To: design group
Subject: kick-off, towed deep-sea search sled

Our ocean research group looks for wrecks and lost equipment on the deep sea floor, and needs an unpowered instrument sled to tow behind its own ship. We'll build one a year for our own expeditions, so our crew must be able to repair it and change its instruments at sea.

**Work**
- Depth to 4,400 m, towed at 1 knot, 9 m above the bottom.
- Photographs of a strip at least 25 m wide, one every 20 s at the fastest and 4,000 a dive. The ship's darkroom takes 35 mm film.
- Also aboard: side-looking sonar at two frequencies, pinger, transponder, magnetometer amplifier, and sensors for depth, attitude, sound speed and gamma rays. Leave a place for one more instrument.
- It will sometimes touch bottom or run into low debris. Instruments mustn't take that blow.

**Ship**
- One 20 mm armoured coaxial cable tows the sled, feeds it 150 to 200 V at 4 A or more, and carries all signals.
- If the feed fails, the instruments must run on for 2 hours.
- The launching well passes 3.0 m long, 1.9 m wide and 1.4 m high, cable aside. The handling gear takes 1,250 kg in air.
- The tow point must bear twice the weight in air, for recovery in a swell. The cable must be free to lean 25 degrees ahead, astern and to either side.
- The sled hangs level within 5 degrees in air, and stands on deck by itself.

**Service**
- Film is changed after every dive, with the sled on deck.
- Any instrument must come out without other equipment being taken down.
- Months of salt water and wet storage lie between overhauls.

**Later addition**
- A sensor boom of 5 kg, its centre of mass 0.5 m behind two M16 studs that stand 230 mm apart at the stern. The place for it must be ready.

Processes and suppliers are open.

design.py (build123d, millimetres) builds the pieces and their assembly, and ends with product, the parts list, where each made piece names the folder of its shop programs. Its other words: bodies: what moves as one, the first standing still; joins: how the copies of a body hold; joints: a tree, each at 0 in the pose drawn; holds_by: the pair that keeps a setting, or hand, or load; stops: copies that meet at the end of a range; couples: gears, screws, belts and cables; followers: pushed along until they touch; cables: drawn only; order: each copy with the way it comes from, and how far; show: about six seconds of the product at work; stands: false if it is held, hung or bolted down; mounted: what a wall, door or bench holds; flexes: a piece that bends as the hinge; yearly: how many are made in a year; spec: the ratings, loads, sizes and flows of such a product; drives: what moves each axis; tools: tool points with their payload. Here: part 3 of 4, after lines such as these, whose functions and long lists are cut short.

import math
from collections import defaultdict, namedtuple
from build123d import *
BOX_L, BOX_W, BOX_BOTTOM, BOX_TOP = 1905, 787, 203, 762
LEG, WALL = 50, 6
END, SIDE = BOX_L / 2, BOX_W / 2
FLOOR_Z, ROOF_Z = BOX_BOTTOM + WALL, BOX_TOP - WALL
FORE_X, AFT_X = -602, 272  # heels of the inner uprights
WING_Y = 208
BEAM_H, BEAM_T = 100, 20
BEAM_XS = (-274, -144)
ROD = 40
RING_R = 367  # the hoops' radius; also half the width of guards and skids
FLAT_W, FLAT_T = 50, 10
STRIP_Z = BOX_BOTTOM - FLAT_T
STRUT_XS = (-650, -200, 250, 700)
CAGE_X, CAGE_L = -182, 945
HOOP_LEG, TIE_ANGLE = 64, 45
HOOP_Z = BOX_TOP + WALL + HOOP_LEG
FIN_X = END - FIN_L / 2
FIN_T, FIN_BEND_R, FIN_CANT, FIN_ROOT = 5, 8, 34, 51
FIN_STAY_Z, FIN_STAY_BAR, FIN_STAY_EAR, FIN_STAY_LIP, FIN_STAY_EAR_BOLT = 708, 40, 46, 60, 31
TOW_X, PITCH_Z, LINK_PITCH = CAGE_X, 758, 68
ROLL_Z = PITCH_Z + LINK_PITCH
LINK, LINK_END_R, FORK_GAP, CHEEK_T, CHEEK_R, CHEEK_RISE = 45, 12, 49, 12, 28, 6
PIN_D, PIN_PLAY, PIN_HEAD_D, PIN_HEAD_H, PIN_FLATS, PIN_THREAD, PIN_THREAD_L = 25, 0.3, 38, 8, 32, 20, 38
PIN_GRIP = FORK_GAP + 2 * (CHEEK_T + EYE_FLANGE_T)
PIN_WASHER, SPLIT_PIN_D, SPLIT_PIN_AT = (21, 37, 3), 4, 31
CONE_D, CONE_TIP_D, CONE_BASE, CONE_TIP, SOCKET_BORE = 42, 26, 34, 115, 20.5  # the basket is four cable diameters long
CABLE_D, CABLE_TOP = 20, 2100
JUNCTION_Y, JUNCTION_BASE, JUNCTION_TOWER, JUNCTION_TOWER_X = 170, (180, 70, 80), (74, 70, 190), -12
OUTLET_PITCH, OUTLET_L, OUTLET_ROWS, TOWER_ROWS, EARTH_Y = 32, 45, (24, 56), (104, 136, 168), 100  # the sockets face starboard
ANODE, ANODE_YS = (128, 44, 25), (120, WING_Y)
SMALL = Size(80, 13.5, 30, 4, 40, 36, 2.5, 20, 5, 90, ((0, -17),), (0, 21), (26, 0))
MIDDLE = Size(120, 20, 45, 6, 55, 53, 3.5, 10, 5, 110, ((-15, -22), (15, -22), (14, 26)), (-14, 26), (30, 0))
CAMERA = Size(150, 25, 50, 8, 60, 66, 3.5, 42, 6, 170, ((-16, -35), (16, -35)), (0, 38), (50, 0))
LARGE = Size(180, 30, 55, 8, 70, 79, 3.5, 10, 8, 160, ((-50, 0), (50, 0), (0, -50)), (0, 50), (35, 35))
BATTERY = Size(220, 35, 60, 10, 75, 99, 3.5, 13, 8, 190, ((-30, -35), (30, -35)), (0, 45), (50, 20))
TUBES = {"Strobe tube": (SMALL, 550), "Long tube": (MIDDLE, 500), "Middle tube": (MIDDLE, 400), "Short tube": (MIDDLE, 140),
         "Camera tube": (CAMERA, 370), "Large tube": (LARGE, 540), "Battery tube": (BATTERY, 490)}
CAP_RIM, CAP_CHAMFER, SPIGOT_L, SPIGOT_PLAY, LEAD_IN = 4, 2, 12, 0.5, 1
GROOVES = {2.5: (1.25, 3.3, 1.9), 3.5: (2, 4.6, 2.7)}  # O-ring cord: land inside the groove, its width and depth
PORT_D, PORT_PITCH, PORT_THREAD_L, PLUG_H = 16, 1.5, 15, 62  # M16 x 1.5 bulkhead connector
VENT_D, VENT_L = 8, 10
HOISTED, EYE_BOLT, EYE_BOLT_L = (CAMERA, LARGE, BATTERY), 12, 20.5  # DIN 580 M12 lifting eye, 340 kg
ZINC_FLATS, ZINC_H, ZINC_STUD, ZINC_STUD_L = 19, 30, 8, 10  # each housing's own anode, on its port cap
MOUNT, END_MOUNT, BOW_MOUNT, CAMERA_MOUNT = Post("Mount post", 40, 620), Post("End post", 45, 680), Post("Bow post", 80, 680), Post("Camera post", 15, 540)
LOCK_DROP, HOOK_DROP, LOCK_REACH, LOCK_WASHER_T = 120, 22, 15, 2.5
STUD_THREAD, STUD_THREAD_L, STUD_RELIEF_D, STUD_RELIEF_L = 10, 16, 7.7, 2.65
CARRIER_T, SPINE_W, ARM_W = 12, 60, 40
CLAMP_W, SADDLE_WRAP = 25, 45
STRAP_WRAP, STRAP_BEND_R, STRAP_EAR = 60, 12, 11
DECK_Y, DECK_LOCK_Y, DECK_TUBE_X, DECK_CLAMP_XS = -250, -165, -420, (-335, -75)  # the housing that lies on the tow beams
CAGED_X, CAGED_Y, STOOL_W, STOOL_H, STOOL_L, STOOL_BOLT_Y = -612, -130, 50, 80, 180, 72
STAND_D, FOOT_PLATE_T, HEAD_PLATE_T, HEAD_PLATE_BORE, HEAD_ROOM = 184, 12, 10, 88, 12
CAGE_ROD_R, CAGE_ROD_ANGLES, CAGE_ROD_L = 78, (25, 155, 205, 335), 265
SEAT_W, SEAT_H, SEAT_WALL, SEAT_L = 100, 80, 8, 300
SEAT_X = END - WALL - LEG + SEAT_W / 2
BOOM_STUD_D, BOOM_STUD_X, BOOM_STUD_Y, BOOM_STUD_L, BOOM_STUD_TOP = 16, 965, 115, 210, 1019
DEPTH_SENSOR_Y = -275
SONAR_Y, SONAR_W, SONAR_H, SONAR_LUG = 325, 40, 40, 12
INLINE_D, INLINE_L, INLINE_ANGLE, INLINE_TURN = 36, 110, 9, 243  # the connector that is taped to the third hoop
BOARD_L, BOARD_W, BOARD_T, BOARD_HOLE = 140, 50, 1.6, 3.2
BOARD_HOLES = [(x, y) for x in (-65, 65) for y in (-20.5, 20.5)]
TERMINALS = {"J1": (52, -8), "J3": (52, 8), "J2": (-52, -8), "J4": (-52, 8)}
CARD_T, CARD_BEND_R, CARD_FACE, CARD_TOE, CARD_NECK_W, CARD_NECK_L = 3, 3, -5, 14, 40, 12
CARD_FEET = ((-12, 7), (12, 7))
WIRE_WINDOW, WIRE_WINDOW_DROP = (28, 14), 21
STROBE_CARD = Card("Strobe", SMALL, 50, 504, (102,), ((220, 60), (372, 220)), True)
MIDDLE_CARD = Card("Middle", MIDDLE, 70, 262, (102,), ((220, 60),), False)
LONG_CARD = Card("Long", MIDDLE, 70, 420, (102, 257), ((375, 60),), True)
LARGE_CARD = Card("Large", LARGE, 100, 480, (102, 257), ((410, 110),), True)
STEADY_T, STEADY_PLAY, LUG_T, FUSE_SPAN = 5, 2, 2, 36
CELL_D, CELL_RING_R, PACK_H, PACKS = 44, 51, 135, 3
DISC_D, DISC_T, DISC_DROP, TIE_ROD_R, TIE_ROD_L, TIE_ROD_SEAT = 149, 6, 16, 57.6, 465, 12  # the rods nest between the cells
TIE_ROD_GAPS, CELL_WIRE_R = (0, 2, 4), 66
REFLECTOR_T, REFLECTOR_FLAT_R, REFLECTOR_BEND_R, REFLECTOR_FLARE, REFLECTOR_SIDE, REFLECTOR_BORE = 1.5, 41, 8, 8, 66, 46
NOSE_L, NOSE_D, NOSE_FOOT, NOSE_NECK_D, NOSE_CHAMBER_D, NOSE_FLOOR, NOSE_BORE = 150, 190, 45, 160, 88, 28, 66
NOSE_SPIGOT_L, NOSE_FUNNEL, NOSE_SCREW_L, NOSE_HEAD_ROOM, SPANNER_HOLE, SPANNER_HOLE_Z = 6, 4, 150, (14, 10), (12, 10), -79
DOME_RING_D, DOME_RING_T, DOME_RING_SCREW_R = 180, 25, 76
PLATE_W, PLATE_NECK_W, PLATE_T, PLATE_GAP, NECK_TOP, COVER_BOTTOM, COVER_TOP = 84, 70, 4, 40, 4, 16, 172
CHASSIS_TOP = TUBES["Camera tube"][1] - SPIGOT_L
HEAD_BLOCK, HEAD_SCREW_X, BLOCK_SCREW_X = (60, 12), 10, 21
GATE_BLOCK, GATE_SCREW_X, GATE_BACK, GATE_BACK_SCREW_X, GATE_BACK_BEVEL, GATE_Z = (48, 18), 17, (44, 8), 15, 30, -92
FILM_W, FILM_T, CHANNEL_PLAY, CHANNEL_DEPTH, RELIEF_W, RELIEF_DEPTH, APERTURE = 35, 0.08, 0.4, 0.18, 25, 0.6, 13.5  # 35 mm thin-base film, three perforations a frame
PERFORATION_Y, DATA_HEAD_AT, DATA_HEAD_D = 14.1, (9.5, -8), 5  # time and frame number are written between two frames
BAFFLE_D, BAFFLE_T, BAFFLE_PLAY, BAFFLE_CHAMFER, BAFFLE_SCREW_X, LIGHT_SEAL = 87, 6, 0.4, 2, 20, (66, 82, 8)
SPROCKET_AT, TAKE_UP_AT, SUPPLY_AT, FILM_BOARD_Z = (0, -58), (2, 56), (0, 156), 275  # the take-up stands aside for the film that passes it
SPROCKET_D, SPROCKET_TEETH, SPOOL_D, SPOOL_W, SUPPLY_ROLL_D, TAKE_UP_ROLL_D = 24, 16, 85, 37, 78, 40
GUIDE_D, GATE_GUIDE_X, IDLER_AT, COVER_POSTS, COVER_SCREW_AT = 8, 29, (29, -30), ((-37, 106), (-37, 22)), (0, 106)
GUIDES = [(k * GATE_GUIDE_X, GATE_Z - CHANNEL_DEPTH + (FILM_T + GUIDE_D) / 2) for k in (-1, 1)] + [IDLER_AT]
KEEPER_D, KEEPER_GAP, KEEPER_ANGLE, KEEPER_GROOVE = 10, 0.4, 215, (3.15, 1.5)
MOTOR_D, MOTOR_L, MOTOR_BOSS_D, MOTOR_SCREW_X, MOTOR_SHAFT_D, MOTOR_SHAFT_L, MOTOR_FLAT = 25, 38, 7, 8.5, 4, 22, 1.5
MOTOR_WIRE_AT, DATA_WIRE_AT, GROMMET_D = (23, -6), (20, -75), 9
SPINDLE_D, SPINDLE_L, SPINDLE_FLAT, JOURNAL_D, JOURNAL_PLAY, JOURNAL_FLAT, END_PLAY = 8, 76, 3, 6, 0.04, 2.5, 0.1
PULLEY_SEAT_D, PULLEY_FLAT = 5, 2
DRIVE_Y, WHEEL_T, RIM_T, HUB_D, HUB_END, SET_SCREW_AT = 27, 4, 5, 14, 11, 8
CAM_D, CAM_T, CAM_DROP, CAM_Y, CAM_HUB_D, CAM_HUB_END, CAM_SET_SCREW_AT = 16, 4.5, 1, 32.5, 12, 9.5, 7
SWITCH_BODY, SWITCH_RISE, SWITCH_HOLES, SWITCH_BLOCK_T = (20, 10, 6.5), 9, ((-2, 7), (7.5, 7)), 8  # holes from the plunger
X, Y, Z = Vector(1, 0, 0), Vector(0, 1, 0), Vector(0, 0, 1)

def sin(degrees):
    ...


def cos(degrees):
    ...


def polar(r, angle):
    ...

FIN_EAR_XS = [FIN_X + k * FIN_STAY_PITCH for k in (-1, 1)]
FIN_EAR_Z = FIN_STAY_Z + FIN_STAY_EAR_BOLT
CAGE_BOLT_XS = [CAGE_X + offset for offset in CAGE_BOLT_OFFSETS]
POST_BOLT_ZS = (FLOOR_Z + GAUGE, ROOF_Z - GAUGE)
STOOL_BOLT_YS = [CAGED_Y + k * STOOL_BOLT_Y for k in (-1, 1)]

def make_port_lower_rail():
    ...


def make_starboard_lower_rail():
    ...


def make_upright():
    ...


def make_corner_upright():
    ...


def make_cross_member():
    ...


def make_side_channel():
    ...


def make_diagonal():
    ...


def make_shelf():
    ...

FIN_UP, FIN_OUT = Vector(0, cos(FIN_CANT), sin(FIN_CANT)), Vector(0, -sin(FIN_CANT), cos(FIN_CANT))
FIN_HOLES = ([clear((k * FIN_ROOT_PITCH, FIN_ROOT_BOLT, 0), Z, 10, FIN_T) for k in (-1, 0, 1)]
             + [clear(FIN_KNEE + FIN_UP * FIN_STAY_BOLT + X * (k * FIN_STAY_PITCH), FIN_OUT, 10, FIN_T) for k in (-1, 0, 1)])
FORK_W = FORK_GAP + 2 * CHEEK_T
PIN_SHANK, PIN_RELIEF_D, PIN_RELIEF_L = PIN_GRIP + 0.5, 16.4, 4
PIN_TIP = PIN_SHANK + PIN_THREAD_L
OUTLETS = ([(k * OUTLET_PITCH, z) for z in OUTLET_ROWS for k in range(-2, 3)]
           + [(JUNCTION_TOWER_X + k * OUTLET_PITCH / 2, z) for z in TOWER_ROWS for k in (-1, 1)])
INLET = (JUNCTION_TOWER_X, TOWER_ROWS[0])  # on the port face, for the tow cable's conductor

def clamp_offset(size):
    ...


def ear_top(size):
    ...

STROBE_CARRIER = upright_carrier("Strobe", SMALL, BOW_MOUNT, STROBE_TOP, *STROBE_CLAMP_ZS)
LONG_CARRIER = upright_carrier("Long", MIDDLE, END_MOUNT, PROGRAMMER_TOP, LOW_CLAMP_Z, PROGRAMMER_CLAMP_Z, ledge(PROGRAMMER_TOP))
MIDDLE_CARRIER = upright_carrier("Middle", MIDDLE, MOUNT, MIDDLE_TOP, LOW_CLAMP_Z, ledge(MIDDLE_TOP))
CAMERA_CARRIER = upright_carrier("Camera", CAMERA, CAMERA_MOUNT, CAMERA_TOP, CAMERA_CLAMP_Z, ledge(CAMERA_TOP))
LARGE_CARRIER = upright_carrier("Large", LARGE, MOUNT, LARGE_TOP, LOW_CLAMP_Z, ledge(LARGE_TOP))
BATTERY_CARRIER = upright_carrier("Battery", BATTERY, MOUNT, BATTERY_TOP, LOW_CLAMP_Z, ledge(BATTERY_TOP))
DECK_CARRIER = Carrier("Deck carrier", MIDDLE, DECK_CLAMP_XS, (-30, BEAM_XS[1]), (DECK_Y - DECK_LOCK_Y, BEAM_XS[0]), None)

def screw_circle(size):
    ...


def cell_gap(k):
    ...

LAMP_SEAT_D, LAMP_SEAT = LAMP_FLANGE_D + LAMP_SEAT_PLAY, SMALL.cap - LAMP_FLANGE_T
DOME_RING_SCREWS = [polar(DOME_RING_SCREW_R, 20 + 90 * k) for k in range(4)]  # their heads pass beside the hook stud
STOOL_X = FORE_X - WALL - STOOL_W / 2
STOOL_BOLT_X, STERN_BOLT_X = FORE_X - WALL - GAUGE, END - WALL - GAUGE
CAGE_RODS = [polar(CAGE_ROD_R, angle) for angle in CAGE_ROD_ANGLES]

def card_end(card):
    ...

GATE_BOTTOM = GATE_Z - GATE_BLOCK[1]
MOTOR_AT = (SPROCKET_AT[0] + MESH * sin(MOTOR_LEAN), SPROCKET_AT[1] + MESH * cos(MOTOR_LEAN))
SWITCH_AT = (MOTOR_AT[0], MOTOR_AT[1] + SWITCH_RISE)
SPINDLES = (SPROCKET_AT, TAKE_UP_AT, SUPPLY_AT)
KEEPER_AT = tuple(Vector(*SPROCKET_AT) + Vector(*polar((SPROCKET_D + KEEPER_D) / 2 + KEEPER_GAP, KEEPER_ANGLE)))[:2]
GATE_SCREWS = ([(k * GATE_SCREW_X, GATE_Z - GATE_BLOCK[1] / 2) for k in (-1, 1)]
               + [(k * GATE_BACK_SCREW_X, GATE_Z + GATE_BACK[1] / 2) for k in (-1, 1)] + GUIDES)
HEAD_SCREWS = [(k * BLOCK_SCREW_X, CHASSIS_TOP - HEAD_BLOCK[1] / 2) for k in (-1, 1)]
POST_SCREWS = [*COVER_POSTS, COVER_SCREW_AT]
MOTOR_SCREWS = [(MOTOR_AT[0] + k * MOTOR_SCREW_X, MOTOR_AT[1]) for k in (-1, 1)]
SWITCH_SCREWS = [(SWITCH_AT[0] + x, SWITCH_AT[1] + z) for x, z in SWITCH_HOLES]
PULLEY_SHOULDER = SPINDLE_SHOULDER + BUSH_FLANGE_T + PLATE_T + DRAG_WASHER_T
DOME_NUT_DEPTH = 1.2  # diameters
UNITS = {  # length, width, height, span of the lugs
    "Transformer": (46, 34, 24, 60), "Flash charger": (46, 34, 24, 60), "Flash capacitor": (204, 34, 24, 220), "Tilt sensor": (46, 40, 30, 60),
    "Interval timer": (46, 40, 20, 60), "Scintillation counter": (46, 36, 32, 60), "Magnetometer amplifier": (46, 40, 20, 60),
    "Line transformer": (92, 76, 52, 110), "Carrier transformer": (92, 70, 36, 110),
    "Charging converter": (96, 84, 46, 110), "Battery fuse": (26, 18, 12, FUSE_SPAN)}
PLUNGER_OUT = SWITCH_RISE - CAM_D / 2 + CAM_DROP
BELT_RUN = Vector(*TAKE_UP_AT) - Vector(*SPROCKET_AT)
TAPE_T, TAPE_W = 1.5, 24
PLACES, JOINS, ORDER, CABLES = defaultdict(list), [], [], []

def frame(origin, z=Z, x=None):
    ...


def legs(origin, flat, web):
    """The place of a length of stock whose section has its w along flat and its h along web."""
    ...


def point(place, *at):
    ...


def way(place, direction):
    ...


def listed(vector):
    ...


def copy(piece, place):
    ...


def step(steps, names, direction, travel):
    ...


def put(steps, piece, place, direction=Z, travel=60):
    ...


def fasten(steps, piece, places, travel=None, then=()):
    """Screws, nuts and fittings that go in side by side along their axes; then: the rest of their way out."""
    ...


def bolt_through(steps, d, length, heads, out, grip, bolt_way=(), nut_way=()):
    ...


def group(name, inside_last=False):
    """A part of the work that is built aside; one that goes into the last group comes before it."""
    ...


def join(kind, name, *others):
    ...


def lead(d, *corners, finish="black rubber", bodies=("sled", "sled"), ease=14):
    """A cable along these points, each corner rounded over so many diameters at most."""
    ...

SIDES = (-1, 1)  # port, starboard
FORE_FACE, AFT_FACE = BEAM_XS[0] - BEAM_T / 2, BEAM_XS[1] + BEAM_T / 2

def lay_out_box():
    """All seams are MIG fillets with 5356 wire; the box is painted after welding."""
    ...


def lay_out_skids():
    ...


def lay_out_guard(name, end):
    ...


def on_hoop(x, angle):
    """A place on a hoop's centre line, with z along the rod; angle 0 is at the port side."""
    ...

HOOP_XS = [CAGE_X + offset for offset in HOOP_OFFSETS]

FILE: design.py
def lay_out_cage():
    steps, ties, hoops = group("cage"), [], []
    for k, x in enumerate(HOOP_XS):
        hoops.append(put(steps, "Hoop", frame((x, 0, HOOP_Z), X, Y), X))
        join("weld", hoops[-1], *ties)
        piece, angles = ("Long tie", (TIE_ANGLE, 180 - TIE_ANGLE)) if k == 1 else ("Short tie", (TIE_ANGLE, 90, 180 - TIE_ANGLE))
        ties = [put(steps, piece, on_hoop(x, angle), X) for angle in angles] if k < 3 else []
        join("weld", hoops[-1], *ties)
    for number, side in enumerate(SIDES, 1):
        cage_post = put(steps, "Cage post", frame((CAGE_X, 0, HOOP_Z), X * side, Y * side), Vector(0, side * sin(TIE_ANGLE), -cos(TIE_ANGLE)))
        join("weld", cage_post, f"Long tie-{number}")
        join("weld", put(steps, "Cage rail", legs((CAGE_X, side * SIDE, BOX_TOP), Y * -side, Z), -Z), cage_post, *hoops)
    step(ORDER, ["@cage"], Z, 450)
    for side in SIDES:
        bolt_through(ORDER, 12, 30, [(x, side * RING_R, BOX_TOP + WALL) for x in CAGE_BOLT_XS], Z, 2 * WALL, nut_way=[-Z * LEG, Y * side * 100])


def lay_out_fins():
    for side in SIDES:
        out = Y * side
        put(ORDER, "Fin stay", frame((FIN_X, side * SIDE, FIN_STAY_Z), Z, X * side), out)
        bolt_through(ORDER, 10, 25, [(x, side * (SIDE + FIN_T), FIN_EAR_Z) for x in FIN_EAR_XS], out, FIN_T + WALL, nut_way=[-out * 30, Z * 400])
        fin = frame((FIN_X, side * SIDE, BOX_BOTTOM), out, X * -side)
        put(ORDER, "Fin", fin, out)
        heads = [point(fin, Vector(hole.at) + hole.along * FIN_T) for hole in FIN_HOLES]
        bolt_through(ORDER, 10, 25, heads[:3], out, FIN_T + WALL, nut_way=[-out * 40, Z * 800])
        bolt_through(ORDER, 10, 25, heads[3:], way(fin, FIN_OUT), 2 * FIN_T)


# ---------------------------------------------------------------- housings
SIZE_NAMES = {SMALL: "Strobe", MIDDLE: "Middle", CAMERA: "Camera", LARGE: "Large", BATTERY: "Battery"}
WIRE = 3
PLUGS = {}  # housing: the places of its connectors


def wire(place, *corners, d=WIRE, colour="grey"):
    """A grey lead has a core for each pole of its terminal."""
    lead(d, *[point(place, *corner) for corner in corners], finish=f"{colour} rubber", ease=3.2)


def fit_card_frame(steps, inner, card, boards, units):
    down, front, foot = way(inner, -Z), way(inner, Y), inner * frame((0, 0, card_end(card)), -Z, -X)
    card_frame = put(steps, f"{card.name} card frame", inner, down)
    fasten(steps, "Screw M4x10", [inner * frame((*at, -CARD_T), -Z) for at in CARD_FEET])
    for name, drop in zip(boards, card.boards):
        board = inner * frame((0, CARD_FACE, -drop), Y, Z)
        put(steps, name, board, front)
        fasten(steps, "Pan screw M3x5", [board * Pos(*at, BOARD_T) for at in BOARD_HOLES])
    for name, (drop, span) in zip(units, card.units):
        screw_on(steps, name, inner * frame((0, CARD_FACE, -drop), Y, Z))
    if card.steady:
        put(steps, "Flash lamp" if card is STROBE_CARD else f"{card.name} steady", foot, down)
        fasten(steps, "Pan screw M3x8", [foot * Pos(*at, STEADY_T) for at in CARD_FEET])
    join("glue", put(steps, "Desiccant", inner * frame((0, CARD_FACE - CARD_T, -card.units[0][0]), -Y, Z), -front), card_frame)


def wire_card(inner, card, unit, links):
    """A link leads from a port (by its number) or a terminal to a terminal or the unit."""
    surface, loop, window = CARD_FACE + BOARD_T, CARD_FACE + 20, -WIRE_WINDOW_DROP
    links = [*links, *[link for link in links if link[1] == "unit"] * (sum(end == "unit" for _, end in links) == 1)]  # a lone link is drawn as a pair

    def terminal(name):
        board, number = name.split()
        z, x = TERMINALS[number]
        return x, z - card.boards[board == "lower"]

    for k, (start, end) in enumerate(links):
        sharing = [n for n, link in enumerate(links) if link[0] == start or link[1] == end != "unit"]
        shift, from_port = 3 * (sharing.index(k) - (len(sharing) - 1) / 2), isinstance(start, int)
        if end == "unit":
            x = (0 if from_port else terminal(start)[0]) + shift
            arrival = [(x, surface + 12, unit_top(card, unit) + rise) for rise in (12, 0)]
        else:
            x, z = terminal(end)
            x += shift
            arrival = [(x, loop, z), (x, surface, z)]
        if from_port:
            port_x, port_y = card.size.ports[start]
            corners = [(port_x + shift, port_y, z) for z in (port_tail(card.size), window + 4)]
            if port_y < CARD_FACE:
                corners += [(x, CARD_FACE - 10, window), (x, loop, window)]
            if not end.startswith("upper"):
                beside = BOARD_W / 2 + 5 + shift
                corners += [(beside, 8, window - 20), (beside, 8, arrival[0][2] + 25)]
        else:
            from_x, from_z = terminal(start)
            corners = [(from_x + shift, y, from_z) for y in (surface, loop)]
        wire(inner, *corners, *arrival, d=2)


def screw_on(steps, name, place):
    put(steps, name, place, way(place, Z))
    fasten(steps, "Pan screw M3x5", [place * Pos(k * UNITS[name][3] / 2, 0, LUG_T) for k in (-1, 1)])


def port_tail(size):
    return size.cap + SPIGOT_L - PORT_THREAD_L


def unit_top(card, name):
    return UNITS[name][0] / 2 - card.units[0][0]


def electronics(card, boards, unit, *links):
    def fit(steps, inner):
        fit_card_frame(steps, inner, card, boards, [unit])
        wire_card(inner, card, unit, links)
    return fit


def fit_strobe_chassis(steps, inner):
    """Charger, capacitor and lamp are all on the one frame, and wired before the tube goes on; the trigger's lead runs beside them from J4."""
    fit_card_frame(steps, inner, STROBE_CARD, ["Strobe board"], ["Flash charger", "Flash capacitor"])
    wire_card(inner, STROBE_CARD, "Flash charger", [(0, "upper J1"), ("upper J2", "unit")])
    (upper, _), (lower, _) = STROBE_CARD.units
    charger, capacitor = UNITS["Flash charger"][0] / 2, UNITS["Flash capacitor"][0] / 2
    lamp, beyond_foot = card_end(STROBE_CARD), CARD_TOE + 4
    for x, colour in ((-5, "red"), (5, "black")):
        wire(inner, (x, 10, -upper - charger), (x, 10, capacitor - lower), d=2, colour=colour)
        wire(inner, (x, 10, -lower - capacitor), (x, 10, lamp + 30), (x, beyond_foot, lamp + 15), (x, beyond_foot, lamp), d=2, colour=colour)
    z, x = TERMINALS["J4"][0] - STROBE_CARD.boards[0], TERMINALS["J4"][1]
    wire(inner, (x, CARD_FACE + BOARD_T, z), (x, 12, z), (21, 6, z - 30), (21, 6, lamp + 30), (12, beyond_foot, lamp + 15), (12, beyond_foot, lamp), d=2)


def fit_power_chassis(steps, inner):
    """The ship's feed goes from the third port straight to the converter, and its earth core to a lug on the frame's foot."""
    electronics(LARGE_CARD, ["Fuse board"], "Charging converter",
                (0, "upper J1"), (1, "upper J3"), ("upper J2", "unit"), ("upper J4", "unit"), (2, "unit"))(steps, inner)
    (x, y), lug, window = LARGE.ports[2], CARD_FEET[0], -WIRE_WINDOW_DROP
    wire(inner, (x - 4, y, port_tail(LARGE)), (x - 4, y, window), (x - 4, lug[1], window), (*lug, window + 6), (*lug, -CARD_T - 4), d=2, colour="green")


def fit_velocimeter_chassis(steps, inner):
    put(steps, "Velocimeter circuit", inner, way(inner, -Z))
    fasten(steps, "Screw M4x10", [inner * frame((*at, -CARD_T), -Z) for at in CARD_FEET])
    for at in MIDDLE.ports[:2]:
        wire(inner, (*at, port_tail(MIDDLE)), (*at, -30))


def fit_battery_chassis(steps, inner):
    """Three packs in series on three tie rods. Plus goes through the fuse and the isolating plug on the second port to the first;
    minus and the middle pack's thermistor go there directly."""
    down = way(inner, -Z)
    screw_on(steps, "Battery fuse", inner * frame((0, 0, 0), -Z))
    rods = [cell_gap(k) for k in TIE_ROD_GAPS]
    fasten(steps, "Tie rod", [inner * frame((*at, TIE_ROD_SEAT - TIE_ROD_L), -Z) for at in rods], 20)
    step(steps, [copy("Nut M6", inner * Pos(*at, -DISC_DROP)) for at in rods], down, TIE_ROD_L)
    z, packs = -DISC_DROP, []
    for k in range(PACKS + 1):
        z -= DISC_T
        put(steps, "Battery disc", inner * Pos(0, 0, z), down, TIE_ROD_L)
        if k < PACKS:
            z -= PACK_H
            put(steps, "Cell pack", inner * Pos(0, 0, z), down, TIE_ROD_L)
            packs.append(z)
    fasten(steps, "Lock nut M6", [inner * frame((*at, z), -Z) for at in rods], 16)
    tail, level, fuse = port_tail(BATTERY), -DISC_DROP / 2, UNITS["Battery fuse"][1] / 2
    (out_x, y), (plug_x, _) = BATTERY.ports
    pole, plus, minus = [polar(CELL_RING_R, 360 / 7 * k) for k in range(7)], packs[0] + PACK_H - 40, packs[-1] + 40
    wire(inner, (*pole[3], plus), (*cell_gap(3), plus), (*cell_gap(3), level), (-6, cell_gap(3)[1], level), (-6, fuse, level), d=2.5, colour="red")
    wire(inner, (6, -fuse, level), (6, y + 2, level), (plug_x, y + 2, level), (plug_x, y + 2, tail), d=2.5, colour="red")
    wire(inner, (plug_x, y - 2, tail), (plug_x, y - 2, level), (out_x + 2, y - 2, level), (out_x + 2, y - 2, tail), d=2.5, colour="red")
    wire(inner, (out_x - 2, y, tail), (out_x - 2, y, level), (*cell_gap(5), level), (*cell_gap(5), minus), (*pole[5], minus), d=2.5, colour="black")
    sensed = packs[1] + PACK_H / 2
    wire(inner, (out_x, y - 4, tail), (out_x, y - 4, level + 3), (0, y - 20, level + 3), (*cell_gap(6), level + 3), (*cell_gap(6), sensed), (*pole[6], sensed), d=2)
    for upper in packs[:-1]:
        wire(inner, (*pole[1], upper + 30), (*cell_gap(1), upper + 30), (*cell_gap(1), upper - 36), (*pole[1], upper - 36), d=2.5, colour="red")

def fit_camera_chassis(steps, inner):
    can = inner * Pos(0, 0, -CHASSIS_TOP)
    drive, belt, half = way(can, Y), way(can, -Y), PLATE_GAP / 2
    outside = half + PLATE_T

    def across(at, y, out=Y, x=X):
        return can * frame((at[0], y, at[1]), out, x)

    put(steps, "Head block", can * Pos(0, 0, CHASSIS_TOP - HEAD_BLOCK[1] / 2), -Z)
    fasten(steps, "Screw M5x20", [can * frame((k * HEAD_SCREW_X, 0, CHASSIS_TOP - HEAD_BLOCK[1]), -Z) for k in (-1, 1)])
    belt_plate = put(steps, "Belt plate", across((0, 0), -half, -Y), belt)
    join("press", belt_plate, *fasten(steps, "Spindle bush", [across(at, -half) for at in SPINDLES], 10))
    step(steps, [copy("Grommet", across(at, -half, -Y)) for at in (MOTOR_WIRE_AT, DATA_WIRE_AT)], belt, 20)
    put(steps, "Film gate", can * Pos(0, 0, GATE_Z - GATE_BLOCK[1] / 2), drive)
    gate_back = put(steps, "Gate back", can * Pos(0, 0, GATE_Z + GATE_BACK[1] / 2), drive)
    join("glue", put(steps, "Data head", can * Pos(*DATA_HEAD_AT, GATE_Z + GATE_BACK[1]), Z, 12), gate_back)
    posts = [("Film guide", at) for at in (*GUIDES, COVER_SCREW_AT)] + [("Cover post", at) for at in COVER_POSTS]
    step(steps, [copy(piece, across(at, 0)) for piece, at in posts], drive, 60)
    fasten(steps, "Pan screw M3x10", [across(at, -outside, -Y) for at in GATE_SCREWS + HEAD_SCREWS + POST_SCREWS])
    board = across((0, FILM_BOARD_Z), -outside, -Y, Z)
    put(steps, "Film board", board, belt)
    fasten(steps, "Pan screw M3x5", [board * Pos(*at, BOARD_T) for at in BOARD_HOLES])
    floats = (0, 0, -END_PLAY)  # the drag washer draws the supply spindle against its bush
    for at, piece, y in zip(SPINDLES, ("Sprocket", "Take-up spool", "Supply spool"), floats):
        put(steps, "Spindle", across(at, y, Y, -X), drive, SPINDLE_L)
        put(steps, piece, across(at, 0, Y, -X), drive, SPINDLE_L)
    off_teeth = way(can, (3 * cos(KEEPER_ANGLE), 0, 3 * sin(KEEPER_ANGLE)))
    steps.append({"put": [copy("Film keeper", across(KEEPER_AT, 0))], "path": [listed(off_teeth), listed(drive * 60)]})
    fasten(steps, "Pan screw M3x10", [across(KEEPER_AT, -outside, -Y)])

    aside = group("drive side", inside_last=True)
    drive_plate = put(aside, "Drive plate", across((0, 0), outside, -Y), drive)
    join("press", drive_plate, *fasten(aside, "Spindle bush", [across(SPROCKET_AT, half, -Y)], 10))
    step(aside, [copy("Film motor", across(MOTOR_AT, half)), copy("Motor shaft", across(MOTOR_AT, half, Y, Z))], belt, 60)
    fasten(aside, "Pan screw M3x8", [across(at, outside) for at in MOTOR_SCREWS])
    step(steps, ["@drive side"], drive, 70)
    fasten(steps, "Pan screw M3x10", [across(at, outside) for at in (*GATE_SCREWS, KEEPER_AT)])
    put(steps, "Pinion", across(MOTOR_AT, DRIVE_Y), drive)
    put(steps, "Drag washer", across(SUPPLY_AT, -outside, -Y), belt)
    # A second small pulley serves as the collar behind the drag washer.
    pulleys = [(piece, at, y - PULLEY_SHOULDER, PULLEY_FLAT) for piece, at, y in zip(("Large pulley", "Small pulley", "Small pulley"), SPINDLES, floats)]
    for piece, at, y, flat in [("Wheel", SPROCKET_AT, DRIVE_Y, JOURNAL_FLAT), *pulleys]:
        hub = across(at, y, Y if y > 0 else -Y, -X)
        put(steps, piece, hub, way(hub, Z))
        fasten(steps, "Set screw M3x4", [hub * frame((flat + 4, 0, SET_SCREW_AT), X)])
    cam = across(MOTOR_AT, CAM_Y, Y, Z)
    put(steps, "Cam", cam, drive)
    fasten(steps, "Set screw M3x4", [cam * frame((0, MOTOR_FLAT + 4, CAM_SET_SCREW_AT), Y)])
    steps.append({"put": [copy("Belt", across(SPROCKET_AT, -PULLEY_SHOULDER - RIM_T / 2, -Y, Vector(BELT_RUN.X, 0, BELT_RUN.Y)))], "in_place": "wound"})
    seat = outside + SWITCH_BLOCK_T
    switch_y = seat + SWITCH_BODY[2] / 2
    put(steps, "Switch block", across(SWITCH_AT, seat, -Y), drive)
    plunger = can * Pos(SWITCH_AT[0], switch_y, SWITCH_AT[1] - PLUNGER_OUT)
    step(steps, [copy("Frame switch", across(SWITCH_AT, seat + SWITCH_BODY[2], -Y)), copy("Switch plunger", plunger)], drive, 30)
    fasten(steps, "Screw M2x18", [across(at, seat + SWITCH_BODY[2]) for at in SWITCH_SCREWS])

    aside = group("spool side", inside_last=True)
    cover = put(aside, "Spool cover", across((0, 0), outside, -Y), drive)
    join("press", cover, *fasten(aside, "Spindle bush", [across(at, half, -Y) for at in SPINDLES[1:]], 10))
    join("glue", put(aside, "Desiccant", across((0, COVER_SCREW_AT[1] + 28), outside), drive), cover)
    step(steps, ["@spool side"], drive, 40)
    fasten(steps, "Thumb screw", [across(COVER_SCREW_AT, outside)], 12)
    put(steps, "Light baffle", can * Pos(0, 0, GATE_BOTTOM), -Z)
    fasten(steps, "Pan screw M3x12", [can * frame((k * BAFFLE_SCREW_X, 0, GATE_BOTTOM - BAFFLE_T), -Z) for k in (-1, 1)])
    fasten(steps, "Lens", [can * frame((0, 0, GATE_BOTTOM), -Z)], 20)

    tail, surface, above, run = CHASSIS_TOP + port_tail(CAMERA), -outside - BOARD_T, -42, -outside - 7
    (top, x), (bottom, _) = TERMINALS["J1"], TERMINALS["J2"]
    high, low, (wire_x, wire_z) = FILM_BOARD_Z + top, FILM_BOARD_Z + bottom, MOTOR_WIRE_AT
    for port, end in zip(CAMERA.ports[::-1], (-x, x)):
        wire(can, (*port, tail), (*port, CHASSIS_TOP - 6), (end, above, high), (end, surface, high), d=2)

    def down_to(grommet, start, lane):
        """From a lower terminal down the back of the belt plate, and in through a grommet."""
        return [(start, surface, low), (start, above, low), (lane, run, low - 40), (lane, run, grommet[1] + 12), (grommet[0], run, grommet[1])]

    wire(can, *down_to((wire_x + 1.2, wire_z), -x, wire_x + 3), (wire_x + 1.2, -10, wire_z), (wire_x, -10, MOTOR_AT[1]), (MOTOR_AT[0] + MOTOR_D / 2, -10, MOTOR_AT[1]), d=2)
    wire(can, *down_to(DATA_WIRE_AT, -3 - x, wire_x - 6), (DATA_WIRE_AT[0], DATA_HEAD_AT[1], DATA_WIRE_AT[1]), (*DATA_HEAD_AT, DATA_WIRE_AT[1]),
         (*DATA_HEAD_AT, GATE_Z + GATE_BACK[1] + 4), d=2)
    between = (NECK_TOP + COVER_BOTTOM) / 2
    wire(can, *down_to((wire_x - 1.2, wire_z), x, wire_x - 3), (wire_x - 1.2, 0, wire_z), (wire_x - 1.2, 8, between), (SWITCH_AT[0] + 6, switch_y, between),
         (SWITCH_AT[0] + 6, switch_y, SWITCH_AT[1] + SWITCH_BODY[1]), d=2)
    thread_film(can)


def thread_film(can):
    """From the supply roll past the cover posts, through the gate, over the idler and round six teeth of the sprocket to the take-up roll."""
    lift = FILM_T
    rolls = [(SUPPLY_AT, SUPPLY_ROLL_D / 2 + lift), *[(at, GUIDE_D / 2 + lift / 2) for at in (*COVER_POSTS, *GUIDES)],
             (SPROCKET_AT, -SPROCKET_D / 2 - lift), (TAKE_UP_AT, -TAKE_UP_ROLL_D / 2 - lift)]  # radius > 0: wrapped anticlockwise
    headings, through = [], []
    for (a, ra), (b, rb) in zip(rolls, rolls[1:]):
        run = Vector(*b) - Vector(*a)
        headings.append(math.degrees(math.atan2(run.Y, run.X) - math.asin((rb - ra) / run.length)))
    for ((x, z), r), onto, off in zip(rolls, headings[:1] + headings, headings + headings[-1:]):
        wrap = (off - onto) % math.copysign(360, r)
        eighths = math.ceil(abs(wrap) / 45)
        for heading in [onto + wrap * k / eighths for k in range(eighths)] + [off]:
            through.append(["sled", listed(point(can, x + r * sin(heading), 0, z - r * cos(heading))), listed(way(can, (cos(heading), 0, sin(heading))))])
    CABLES.append({"d": FILM_T, "finish": "brown plastic", "through": through})


def close_blind(steps, size, end):
    """The far end of a tube; end has its z pointing out of the tube."""
    name, out = SIZE_NAMES[size], way(end, Z)
    put(steps, f"{name} O-ring", end * Pos(0, 0, GROOVES[size.cord][2] / 2), out)
    seat, length = size.cap, size.screw_l
    if size is CAMERA:
        foot, seat, length = end * Pos(0, 0, NOSE_L), NOSE_L - NOSE_HEAD_ROOM[1], NOSE_SCREW_L
        aside = group("nose", inside_last=True)
        nose = put(aside, "Camera nose", end * Rot(180, 0, 0))
        join("glue", put(aside, "Light seal", end * Pos(0, 0, BAFFLE_T - GATE_BOTTOM), -out, NOSE_L), nose)
        step(steps, ["@nose"], out, NOSE_L + 30)
    else:
        put(steps, "Lamp cap" if size is SMALL else f"{name} blind cap", end, out, 100)
    if size is SMALL:
        put(steps, "Lamp O-ring", end * Pos(0, 0, LAMP_SEAT - GROOVES[size.cord][2] / 2), out)
        put(steps, "Lamp dome", end * Pos(0, 0, LAMP_SEAT), out)
        seat += REFLECTOR_T
        put(steps, "Reflector", end * Pos(0, 0, seat), out, 80)
    fasten(steps, f"Screw M{size.screw}x{length}", [end * Pos(*at, seat) for at in screw_circle(size)])
    if size is CAMERA:
        put(steps, "Dome O-ring", foot * Pos(0, 0, -GROOVES[size.cord][2] / 2), out)
        put(steps, "Camera dome", foot, out)
        put(steps, "Dome ring", foot, out)
        fasten(steps, "Screw M6x35", [foot * Pos(*at, DOME_RING_T) for at in DOME_RING_SCREWS])


PLUG, BLANK = "Connector", "Blanking plug"


def build_housing(name, tube, can, fit_chassis, fittings):
    """can: the tube's far end, with z toward the cap that carries the ports and the chassis.
    The ports are filled first, and their tails wired to the open chassis; the vent is shut last."""
    (size, length), steps = TUBES[tube], group(name)
    top, up = can * Pos(0, 0, length), way(can, Z)
    put(steps, f"{SIZE_NAMES[size]} port cap", top)
    PLUGS[name] = [top * Pos(*at, size.cap) for at in size.ports]
    if size in HOISTED:
        fasten(steps, "Lifting eye", [top * Pos(0, 0, size.cap) * Rot(0, 0, 90 * (size is LARGE))], EYE_BOLT_L + 2)
    for place, piece in sorted(zip(PLUGS[name], fittings), key=lambda fitting: (fitting[1] != BLANK, fitting[1] != PLUG)):
        fasten(steps, piece, [place], PORT_THREAD_L + 2)
    put(steps, f"{SIZE_NAMES[size]} O-ring", top * Pos(0, 0, GROOVES[size.cord][2] / 2), -up)
    fit_chassis(steps, top * Pos(0, 0, -SPIGOT_L))
    put(steps, tube, can, -up, length + 180)
    fasten(steps, f"Screw M{size.screw}x{size.screw_l}", [top * Pos(*at, size.cap) for at in screw_circle(size)])
    fasten(steps, "Housing anode", [top * Pos(*size.anode, size.cap)], ZINC_STUD_L + 2)  # under the pinger's transducer it would bar the screws' way
    close_blind(steps, size, can * Rot(180, 0, 0))
    fasten(steps, "Relief valve" if size is BATTERY else "Vent plug", [top * Pos(*size.vent, size.cap)], VENT_L + 2)
    return steps


def clamp_on_carrier(steps, mount, carrier):
    """mount: on the tube's axis, with z along it and x away from the post. The bolts squeeze each liner by 0.6, and the nuts then lock them to the ears.
    Depth and cold take 0.25 of that at most. Liners and saddles also insulate the steel housing from the aluminium frame."""
    size, out = carrier.size, way(mount, X)
    name = SIZE_NAMES[size]
    step(steps, [copy(f"{name} saddle", mount * Pos(0, 0, z - CLAMP_W / 2)) for z in carrier.clamps], -out, 60)
    put(steps, carrier.name, mount * frame((-size.d / 2 - size.crown - CARRIER_T, 0, 0), X, Y), -out)
    for z in carrier.clamps:
        liner = put(steps, f"{name} liner", mount * Pos(0, 0, z) * Rot(0, 0, -STRAP_WRAP), out, size.d)
        join("glue", put(steps, f"{name} strap", mount * Pos(0, 0, z), out, size.d), liner)
    bolts = [mount * frame((ear_top(size), k * clamp_offset(size), z), X) for z in carrier.clamps for k in (-1, 1)]
    for k in (0, 1):
        step(steps, [copy("Nut M10", bolt * frame((0, 0, -size.strap_t), -Z)) for bolt in bolts[k::2]], way(mount, Y * (2 * k - 1)), 40)
    fasten(steps, f"Bolt M10x{size.clamp_bolt_l}", bolts)


# A post bolts to a cross member's web: the face's x, the way the post looks, the upper web, how far behind it a bolt is lowered, and the kind of post
Seat = namedtuple("Seat", "x look web room post")
BOW_OUTSIDE, BOW_INSIDE = Seat(-END + WALL, -1, WALL, 65, BOW_MOUNT), Seat(-END + 2 * WALL, 1, WALL, 15, END_MOUNT)
BEFORE_TOW, BEHIND_TOW = Seat(FORE_FACE, -1, BEAM_T, 30, MOUNT), Seat(AFT_FACE, 1, BEAM_T, 30, MOUNT)
AFT_FRAME, STERN_INSIDE = Seat(AFT_X - WALL, 1, WALL, 65, MOUNT), Seat(END - 2 * WALL, -1, WALL, 15, END_MOUNT)
BUS = (0, "upper J1")
TRANSMITTER = (("upper J2", "lower J1"), ("upper J4", "lower J3"), ("lower J2", "unit"), ("lower J4", "unit"))
SONAR_BOARDS, SONAR_LINKS = ["Amplifier board", "Pulse board"], (BUS, (1, "upper J3"), (2, "upper J3"), *TRANSMITTER)
Upright = namedtuple("Upright", "name tube carrier face y chassis fittings turn inverted", defaults=((PLUG, PLUG, PLUG), 0, False))
UPRIGHT_HOUSINGS = [
    Upright("port strobe", "Strobe tube", STROBE_CARRIER, BOW_OUTSIDE, -120, fit_strobe_chassis),
    Upright("starboard strobe", "Strobe tube", STROBE_CARRIER, BOW_OUTSIDE, 120, fit_strobe_chassis),
    Upright("power", "Large tube", LARGE_CARRIER, BOW_INSIDE, WING_Y, fit_power_chassis, turn=90),
    Upright("attitude", "Middle tube", MIDDLE_CARRIER, BOW_INSIDE, 0,
            electronics(MIDDLE_CARD, ["Sensor board"], "Tilt sensor", BUS, (1, "upper J3"), ("upper J4", "unit")), (PLUG, PLUG, BLANK)),
    Upright("programmer", "Long tube", LONG_CARRIER, BOW_INSIDE, -WING_Y,
            electronics(MIDDLE_CARD, ["Command board"], "Interval timer", BUS, (1, "upper J3"), ("upper J2", "unit"), ("upper J4", "unit")), (PLUG, PLUG, BLANK)),
    Upright("battery", "Battery tube", BATTERY_CARRIER, BEFORE_TOW, WING_Y, fit_battery_chassis),
    Upright("low sonar", "Large tube", LARGE_CARRIER, BEHIND_TOW, 0, electronics(LARGE_CARD, SONAR_BOARDS, "Line transformer", *SONAR_LINKS), turn=90),
    Upright("pinger", "Middle tube", MIDDLE_CARRIER, BEHIND_TOW, -250,
            electronics(MIDDLE_CARD, ["Pulse board"], "Transformer", (1, "upper J1"), (0, "upper J3"), ("upper J2", "unit"), ("upper J4", "unit")),
            ("Pinger transducer", PLUG, BLANK), inverted=True),
    Upright("gamma detector", "Middle tube", MIDDLE_CARRIER, BEHIND_TOW, 250,
            electronics(MIDDLE_CARD, ["Sensor board"], "Scintillation counter", BUS, ("upper J4", "unit")), (PLUG, BLANK, BLANK)),
    Upright("telemetry", "Large tube", LARGE_CARRIER, AFT_FRAME, 50,
            electronics(LARGE_CARD, ["Sensor board", "Command board"], "Carrier transformer",
                        BUS, (1, "upper J3"), ("upper J2", "lower J1"), (2, "lower J3"), ("lower J2", "unit"), (2, "unit")), turn=270),
    Upright("transponder", "Large tube", LARGE_CARRIER, AFT_FRAME, -WING_Y,
            electronics(LARGE_CARD, ["Reply board", "Pulse board"], "Line transformer", BUS, (1, "upper J3"), *TRANSMITTER),
            (PLUG, "Transponder transducer", BLANK), 225),
    Upright("high sonar", "Long tube", MIDDLE_CARRIER, STERN_INSIDE, -WING_Y, electronics(LONG_CARD, SONAR_BOARDS, "Transformer", *SONAR_LINKS)),
]
CAMERA_HOUSING = Upright("camera", "Camera tube", CAMERA_CARRIER, BEFORE_TOW._replace(post=CAMERA_MOUNT), -50, fit_camera_chassis,
                         turn=180)  # the skids stay outside its 115 degrees
SPARE_MOUNT = (BEFORE_TOW, -250)
UNHOOK, PINGER_UNHOOK = 22, 36  # how far a housing is drawn off its stud before it is taken out
# After every run the camera is hoisted by its eye, with the sled on deck: up until its nose is over the stud,
# then aft into the gap between the second hoop and the tow beam, and aft once more when the nose is over its post.
CAMERA_WAY_OUT = (Z * 363, X * 53, Z * 197, X * 15, Z * 650)


def bolt_into_post(face, y, length, z, behind, aside=()):
    """The bolt comes down behind the post; a lock bolt has a spring washer, and the others are set in locking compound."""
    way_out, back = [*aside, Z * (BOX_TOP + 200 - z)], X * -face.look
    if not behind:
        fasten(ORDER, "Spring washer", [frame((face.x, y, z), back)], length + face.room, way_out)
    fasten(ORDER, f"Bolt M12x{length}", [frame((face.x - face.look * (behind or LOCK_WASHER_T), y, z), back)], length + face.room, way_out)


def lay_out_anodes():
    """They lie on bare metal, and protect the frame against its stainless bolts, tow joint and earthed power housing."""
    for heel in (AFT_X, END):
        web = Vector(heel - WALL, 0, POST_BOLT_ZS[0])
        put(ORDER, "Anode", frame(web + Y * (sum(ANODE_YS) / 2), X), X)
        bolt_through(ORDER, 12, 50, [web + Vector(ANODE[2], y, 0) for y in ANODE_YS], X, ANODE[2] + WALL, nut_way=[-X * LEG, Z * 600])


def lay_out_posts():
    for face, y in [(housing.face, housing.y) for housing in (*UPRIGHT_HOUSINGS, CAMERA_HOUSING)] + [SPARE_MOUNT]:
        (name, depth, hook), out = face.post, X * face.look
        put(ORDER, name, frame((face.x + face.look * depth / 2, y, 0), out, Z), out)
        for z, web in zip(POST_BOLT_ZS, (WALL, face.web)):
            bolt_into_post(face, y, (web + min(depth, 30)) // 5 * 5, z, web)
        fasten(ORDER, "Hook stud", [frame((face.x + face.look * depth, y, hook), out)], STUD_THREAD_L + 2)


def hook_in(housing, way_out=(Z * 1000,), bolt_aside=()):
    face, carrier, (size, length) = housing.face, housing.carrier, TUBES[housing.tube]
    (_, depth, hook), out = face.post, X * face.look
    mount = frame((face.x + face.look * (depth + CARRIER_T + size.crown + size.d / 2), housing.y, hook - carrier.hook[1]), Z, out)
    can = mount * Pos(0, 0, carrier.top) * (Rot(180, 0, 0) if housing.inverted else Pos(0, 0, -length)) * Rot(0, 0, housing.turn)
    clamp_on_carrier(build_housing(housing.name, housing.tube, can, housing.chassis, housing.fittings), mount, carrier)
    unhook = PINGER_UNHOOK if housing.inverted else UNHOOK
    ORDER.append({"put": ["@" + housing.name], "path": [listed(move) for move in (Z * HOOK_DROP, out * unhook, *way_out)]})
    bolt_into_post(face, housing.y, depth + LOCK_REACH, hook - LOCK_DROP, 0, bolt_aside)


def lay_out_housings():
    for housing in UPRIGHT_HOUSINGS:
        hook_in(housing)

    mount = frame((0, DECK_Y, ROOF_Z + CARRIER_T + MIDDLE.crown + MIDDLE.d / 2), X, Z)
    fasten(ORDER, "Hook stud", [frame((BEAM_XS[1], DECK_Y - DECK_CARRIER.hook[0], ROOF_Z))], STUD_THREAD_L + 2)
    chassis = electronics(MIDDLE_CARD, ["Sensor board"], "Magnetometer amplifier", BUS, ("upper J4", "unit"), (2, "unit"))
    clamp_on_carrier(build_housing("magnetometer", "Middle tube", mount * Pos(0, 0, DECK_TUBE_X), chassis, (PLUG, BLANK, PLUG)), mount, DECK_CARRIER)
    ORDER.append({"put": ["@magnetometer"], "path": [[HOOK_DROP, 0, 0], [0, 0, 300]]})
    fasten(ORDER, "Bolt M10x30", [frame((BEAM_XS[0], DECK_LOCK_Y, ROOF_Z + CARRIER_T))])

    foot = Pos(CAGED_X, CAGED_Y, ROOF_Z + STOOL_H + FOOT_PLATE_T)
    put(ORDER, "Stool", frame((STOOL_X, CAGED_Y, ROOF_Z + STOOL_H / 2), Z, Y))
    put(ORDER, "Foot plate", foot * Pos(0, 0, -FOOT_PLATE_T))
    bolt_through(ORDER, 12, 120, [(STOOL_BOLT_X, y, foot.position.Z) for y in STOOL_BOLT_YS], Z, FOOT_PLATE_T + STOOL_H + WALL,
                 nut_way=[-Z * LEG, X * 58, -Y * 600])
    fasten(ORDER, "Cage rod", [foot * Pos(*at, CAGE_ROD_L - FOOT_PLATE_T) for at in CAGE_RODS], 20)
    fasten(ORDER, "Nut M10", [foot * Pos(*at) for at in CAGE_RODS], CAGE_ROD_L)
    build_housing("velocimeter", "Short tube", foot * Pos(0, 0, MIDDLE.cap) * Rot(0, 0, 90), fit_velocimeter_chassis, (PLUG, "Velocimeter head", BLANK))
    step(ORDER, ["@velocimeter"], Z, 300)
    head = foot * Pos(0, 0, TUBES["Short tube"][1] + 2 * MIDDLE.cap)
    step(ORDER, [copy("Nut M10", head * frame((*at, 0), -Z)) for at in CAGE_RODS], Z, 120)
    put(ORDER, "Head plate", head, Z, 120)
    fasten(ORDER, "Nut M10", [head * Pos(*at, HEAD_PLATE_T) for at in CAGE_RODS], 20)


def lay_out_fittings():
    for piece, (fore, aft) in (("Low sonar transducer", STRUT_XS[:2]), ("High sonar transducer", STRUT_XS[2:])):
        for side in SIDES:
            put(ORDER, piece, frame(((fore + aft) / 2, side * SONAR_Y, STRIP_Z)), -Z, 30)
            fasten(ORDER, "Screw M8x20", [frame((x, side * SONAR_Y, STRIP_Z - SONAR_LUG), -Z) for x in (fore, aft)], 52, [X * 80, Y * side * 200])
    put(ORDER, "Junction block", frame((sum(BEAM_XS) / 2, JUNCTION_Y, ROOF_Z)))
    fasten(ORDER, "Bolt M10x95", [frame((x, JUNCTION_Y, ROOF_Z + JUNCTION_BASE[2])) for x in BEAM_XS])
    put(ORDER, "Earth lug", Pos(BEAM_XS[0], EARTH_Y, ROOF_Z))
    fasten(ORDER, "Screw M6x12", [Pos(BEAM_XS[0], EARTH_Y, ROOF_Z + LUG_T)])
    put(ORDER, "Boom seat", frame((SEAT_X, 0, ROOF_Z + SEAT_H / 2), Z, Y))
    bolt_through(ORDER, 12, 35, [(STERN_BOLT_X, k * BOOM_STUD_Y, ROOF_Z - WALL) for k in (-1, 1)], -Z, WALL + SEAT_WALL,
                 bolt_way=[-Z * LEG, X * 200])
    studs, top = [(BOOM_STUD_X, k * BOOM_STUD_Y) for k in (-1, 1)], ROOF_Z + SEAT_H
    fasten(ORDER, "Boom stud", [frame((*at, BOOM_STUD_TOP)) for at in studs], 40)
    fasten(ORDER, f"Nut M{BOOM_STUD_D}", [frame((*at, top - SEAT_WALL), -Z) for at in studs], 25)
    fasten(ORDER, f"Nut M{BOOM_STUD_D}", [frame((*at, top)) for at in studs], BOOM_STUD_L)
    fasten(ORDER, f"Dome nut M{BOOM_STUD_D}", [frame((*at, BOOM_STUD_TOP - DOME_NUT_DEPTH * BOOM_STUD_D)) for at in studs], 22)  # screwed home
    put(ORDER, "Depth sensor", frame((STERN_BOLT_X, DEPTH_SENSOR_Y, ROOF_Z)))
    fasten(ORDER, "Lock nut M12", [frame((STERN_BOLT_X, DEPTH_SENSOR_Y, ROOF_Z - WALL), -Z)], 60, [X * 200])


def lay_out_tow_joint():
    def bush(steps, eyes, z, along, width):
        """A bush goes into each end of an eye; those in the forks insulate the pins, and those in the link take its side thrust."""
        for k, eye in zip((-1, 1), eyes):
            join("press", put(steps, "Tow bush", frame(Vector(TOW_X, 0, z) + along * (k * width / 2), along * k), along * k, CHEEK_T + 3), eye)

    def pin(steps, z, along, then=()):
        place = frame(Vector(TOW_X, 0, z) - along * (PIN_GRIP / 2), along, -Z)
        steps.append({"put": [copy("Tow pin", place)], "path": [listed(move) for move in (-along * (PIN_TIP + 8), *then)]})
        put(steps, "Pin washer", place * Pos(0, 0, PIN_SHANK), along, PIN_THREAD_L + 2)
        fasten(steps, f"Lock nut M{PIN_THREAD}", [place * Pos(0, 0, PIN_SHANK + PIN_WASHER[2])], PIN_THREAD_L)
        put(steps, "Split pin", place * Pos(0, 0, PIN_SHANK + SPLIT_PIN_AT), way(place, -X), 40)

    bush(ORDER, ("Tow cheek-1", "Tow cheek-2"), PITCH_Z, Y, FORK_W)
    steps = group("termination")
    socket = put(steps, "Tow socket", Pos(TOW_X, 0, ROLL_Z))
    join("glue", put(steps, "Tow cable", Pos(TOW_X, 0, ROLL_Z), -Z, CABLE_TOP - ROLL_Z + 30), socket)
    bush(steps, (socket, socket), ROLL_Z, X, FORK_W)
    aside = group("link", inside_last=True)
    link = put(aside, "Tow link", Pos(TOW_X, 0, PITCH_Z))
    for z, along in ((PITCH_Z, Y), (ROLL_Z, X)):
        bush(aside, (link, link), z, along, LINK)
    step(steps, ["@link"], -Z, 100)
    pin(steps, ROLL_Z, -X)
    step(ORDER, ["@termination"], Z, 520)
    pin(ORDER, PITCH_Z, Y, [Z * 500])


def lay_out_tape():
    wraps = [("Tape wrap", on_hoop(x, angle) * Pos(0, 0, -TAPE_W / 2), rod)
             for x, rod, angles in ((HOOP_XS[0], "Hoop-1", (5,)), (HOOP_XS[1], "Hoop-2", (28,)), (CAGE_X, "Cage post-1", (20,)),
                                    (HOOP_XS[2], "Hoop-3", (2, 16, 35)), (HOOP_XS[3], "Hoop-4", (10, 33))) for angle in angles]
    wraps += [("Tape wrap", frame(on_hoop(x, angle).position, X), rod)
              for x, angle, rod in ((-347, TIE_ANGLE, "Long tie-1"), (-40, TIE_ANGLE, "Long tie-1"), (-137, 180 - TIE_ANGLE, "Long tie-2"))]
    wraps += [("Upright tape", frame((AFT_X - LEG / 2, LEG / 2 - SIDE, 506)), "Upright-2"),
              ("Rail tape", frame((-419, LEG / 2 - SIDE, BOX_TOP), X, Y), "Port top rail-1")]
    # These hold the leads down on the aft cross member and the starboard rail, away from the tow cable's swing
    wraps += [("Rail tape", frame((CROSSING_X, y, ROOF_Z), Y, X), "Cross member-8") for y in (0, 170)]
    wraps += [("Rail tape", frame((x, SIDE - LEG / 2, BOX_TOP), X, Y), "Starboard top rail-1") for x in (430, 740)]
    for piece, place, rod in wraps:
        name = copy(piece, place)
        ORDER.append({"put": [name], "in_place": "wound"})
        join("glue", name, rod)
    connector = put(ORDER, "Inline connector", INLINE, way(INLINE, X))
    ORDER.append({"put": [copy("Connector tape", INLINE_SEAT)], "in_place": "wound"})
    join("glue", "Connector tape-1", "Hoop-3", connector)


CROSSING_X = AFT_X - WALL - LEG / 2
INLINE_SEAT = on_hoop(HOOP_XS[2], INLINE_ANGLE) * Rot(0, 0, INLINE_TURN)
INLINE = INLINE_SEAT * Pos((ROD + INLINE_D) / 2 + 0.1, 0, 0)

# The ship feeds 150 to 200 V, 4 to 6 A down the tow cable's coax. With that feed cut, pulling the battery's isolating plug stops everything.
#   Earth: the armour is earthed at the winch. Its tail goes to the lug on the tow beam, and on by the feed lead's third core to the power housing.
#   Feed: junction block, the power housing's third port, charging converter.
#   Battery, 24 cells, 20 Ah: its fuse and isolating plug, the power housing's second port, fuse board J3 and J4, converter. The converter
#     charges at 2 A to 37 V at most, by the pack's thermistor, stops at 45 C, and draws on the battery when the feed fails.
#   28 V, regulated, 6 A at most: converter, fuse board J2 and J1, first port, junction block.
#   Bus, from a fused outlet of the junction block to J1 of each housing: +28 V, 0 V, LINE and KEY.
#   LINE: only the telemetry housing's carrier transformer ends it, on poles 2 and 3 of the command board's J2. The other winding goes by two poles of
#     the third port to the junction block's coupler and the coax. Tones of 7 to 20 kHz come down; each reading goes up on an FM carrier of its own:
#     depth 80 kHz, attitude 90 (pitch, roll and heading in turn), sound speed 101, gamma rays 113, magnetometer 127,
#     low sonar 142 (port) and 159 (starboard), high sonar 178 and 200. A sensor board's unused channel has its link open.
#   Camera and strobes: their outlets are live while a tone holds the telemetry housing's relay in (J3, the third port's other two poles, 2.5 A).
#   Each frame: the interval timer, or a tone to the programmer's command board, closes J3 of the film board. That pulls KEY low, which fires both strobes
#     and stops their chargers; the data head writes, and the relay runs the motor (6.5 V, 0.5 A, J2) until the frame switch (J4) opens.
#   450 V: inside each strobe, from its charger to the capacitor (2000 uF, 202 J) and the lamp.
#   Sonars: a pulse board pings both sides through the transformer, twice a second. Each side has its own port, T/R diodes, receiver and carrier.
#   Pinger: the same board, once a second by its crystal. Transponder: the reply board hears the ship's ping and triggers the pulse board.
#   Magnetometer: the white lead from the preamplifier's input is capped and taped to a hoop, since head and boom are not fitted.
# Both low sonars ping at one frequency
def lay_out_harness():
    d, middle_x, face = 8, sum(BEAM_XS) / 2, JUNCTION_BASE[1] / 2 + OUTLET_L

    def plug(name, port, rise=45):
        """From a connector's plug straight out."""
        return [point(PLUGS[name][port], 0, 0, PLUG_H + out) for out in (0, rise)]

    def outlet(number, lane):
        """From one of the junction block's sockets out to its lane, in which it passes the plugs beside it."""
        x, z = OUTLETS[number]
        return [(middle_x + x, JUNCTION_Y + face + out, ROOF_Z + z) for out in (0, 28 + 10 * lane)]

    def crossing(number, lane, layer, to_y):
        """Aft in its lane, and to port on the aft cross member."""
        start, x, z = outlet(number, lane), CROSSING_X + 9 * (lane - 2), ROOF_Z + 5 + 9 * layer
        return [*start, (110, *start[1][1:]), (x, start[1][1], z), (x, to_y, z)]

    def run(start, between, end, d=d, **words):
        lead(d, *start, *between, *end[::-1], **words)

    # The conductor and the armour's tail leave the cone through the fork's slot, each in a slack loop.
    cone, lug, inlet = ROLL_Z + CONE_BASE, ROOF_Z + LUG_T / 2, (middle_x + INLET[0], JUNCTION_Y - face, ROOF_Z + INLET[1])
    lead(4, (TOW_X + 6, 10, cone), (TOW_X + 6, 28, cone - 12), (TOW_X + 20, 75, cone - 35), (TOW_X - 10, 115, cone - 70), (inlet[0], 85, cone - 55),
         (inlet[0], 55, cone - 30), (inlet[0], 55, inlet[2]), inlet, bodies=("socket", "sled"))
    lead(4, (TOW_X - 6, 10, cone), (TOW_X - 6, 28, cone - 12), (TOW_X - 6, 70, cone - 45), (TOW_X - 10, 125, ROOF_Z), (TOW_X - 55, 125, ROOF_Z),
         (TOW_X - 55, 50, lug + 8), (BEAM_XS[0], 55, lug + 4), (BEAM_XS[0], EARTH_Y - 18, lug + 2), finish="green rubber", bodies=("socket", "sled"))
    lead(4, (BEAM_XS[0], EARTH_Y + 18, lug + 2), (BEAM_XS[0], JUNCTION_Y - JUNCTION_BASE[1] / 2, lug + 8), finish="green rubber")

    for number, port, y in ((5, 0, 158), (6, 2, 258)):
        start = outlet(number, port)
        run(start, [(-330, *start[1][1:]), (-400, start[1][1], 850), (-650, start[1][1], 860), (-690, y, 987)], plug("power", port))
    run(plug("power", 1), [(-660, 330, 987), (-640, 322, 880), (-520, 300, 900), (-460, 290, 925)], plug("battery", 0, 58))
    run(outlet(9, 0), [(-85, 278, 812), (-75, 255, 865)], plug("gamma detector", 0, 73))
    run(outlet(11, 0), [(-60, 278, 880), (100, 200, 900), (135, 0, 960), (100, -50, 965)], plug("low sonar", 0, 83))
    run(outlet(10, 1), [(-60, 288, 860), (150, 288, 830), (300, 200, 840), (310, 50, 927)], plug("telemetry", 2))
    run(outlet(13, 0), [(-60, 298, 880), (150, 298, 840), (330, 230, 840), (418, 190, 927)], plug("telemetry", 0))
    run(outlet(12, 1), [(-60, 308, 880), (150, 310, 835), (310, 325, 800), (360, 368, 767), (870, 368, 767), (875, 200, 790), (835, -100, 790), (828, -130, 897)],
        plug("high sonar", 0))
    run(crossing(15, 0, 2, -70), [(300, -130, 860), (400, -130, 927)], plug("transponder", 0))
    run(crossing(7, 4, 1, -60), [(285, -130, 785), (260, -228, 823)], plug("magnetometer", 0, 50))
    run(crossing(8, 2, 1, -90), [(236, -260, 1010), (237, -325, 1020), (237, -385, 900), (237, -400, 790), (215, -400, 700), (210, -370, 600), (210, -370, 420), (100, -330, 340),
                                  (100, -240, 152)], plug("pinger", 1, 26), d=6)
    run(plug("magnetometer", 2, 25), [(100, -285, 930), (55, -310, 1010), (100, -350, 1045)], [point(INLINE, 0, 0, INLINE_L / 2 + out) for out in (0, 40)], d=6, finish="white rubber")
    run(plug("programmer", 1), [(-735, -250, 985), (-715, -250, 860), (-520, -250, 925), (-480, -170, 900)], plug("camera", 0, 50))
    run(plug("attitude", 1), [(-740, -100, 900), (-715, -235, 880), (-545, -240, 880), (-545, -205, 1165)], plug("velocimeter", 0, 40))
    run(plug("telemetry", 1), [(540, -20, 925), (600, -40, 810), (860, -60, 810), (865, -260, 895)], [(STERN_BOLT_X, DEPTH_SENSOR_Y, ROOF_Z + z) for z in (92, 135)])
    low = STRIP_Z - SONAR_LUG / 2
    for side, port in zip(SIDES, (2, 1)):
        run(plug("low sonar", port), [(160, 50 * side, 900), (170, 120 * side, 700), (170, side * SONAR_Y, low)], [(STRUT_XS[1] + FLAT_W / 2, side * SONAR_Y, low)])
    for side, port, across in zip(SIDES, (2, 1), (-315, -90)):
        run(plug("high sonar", port), [(770, across, 880), (770, across, 700), (790, side * SONAR_Y, low)], [(STRUT_XS[3] + FLAT_W / 2, side * SONAR_Y, low)])

    # The forward leads cross behind the tow cable's swing, and run as one bundle along the port side of the cage.
    ends = [([(-700, -330, 852), (-930, -320, 840), (-1010, -160, 960)], plug("port strobe", 0, 35)),
            ([(-700, -330, 861), (-930, -310, 860), (-980, 40, 920)], plug("starboard strobe", 0, 50)),
            ([(-700, -330, 870), (-728, -140, 860)], plug("attitude", 0, 60)),
            ([(-700, -330, 879), (-780, -310, 985)], plug("programmer", 0))]
    for k, (between, end) in enumerate(ends + [(None, plug("camera", 1, 130))]):
        up = 9 * k
        start = [*crossing(4 - k, k, 0, -130), (130 + up, -190 - up, 900 + up), (-60, -305, 925 + up), (CAGE_X - 70, -305, 935 + up)]
        run(start, [(-500, -332, 856 + up), *between] if between else [(-400, -280, 970)], end)


lay_out_box()
lay_out_skids()
lay_out_anodes()
lay_out_posts()
lay_out_housings()
lay_out_fittings()
lay_out_guard("bow guard", -1)
lay_out_guard("stern guard", 1)
lay_out_cage()
lay_out_tow_joint()
lay_out_fins()
hook_in(CAMERA_HOUSING, CAMERA_WAY_OUT, [-Y * 70])
lay_out_tape()
lay_out_harness()


def copies(piece, shape):
    return [place * shape for place in PLACES[piece]]


if __name__ == "__main__":
    assembly = Compound(children=[
        *copies("Port lower rail", make_port_lower_rail()),  # Port lower rail
        *copies("Cross member", make_cross_member()),  # Cross member
        *copies("Starboard lower rail", make_starboard_lower_rail()),  # Starboard lower rail
        *copies("Shelf", make_shelf()),  # Shelf
        *copies("Corner upright", make_corner_upright()),  # Corner upright
        *copies("Upright", make_upright()),  # Upright
        *copies("Side channel", make_side_channel()),  # Side channel
        *copies("Diagonal", make_diagonal()),  # Diagonal
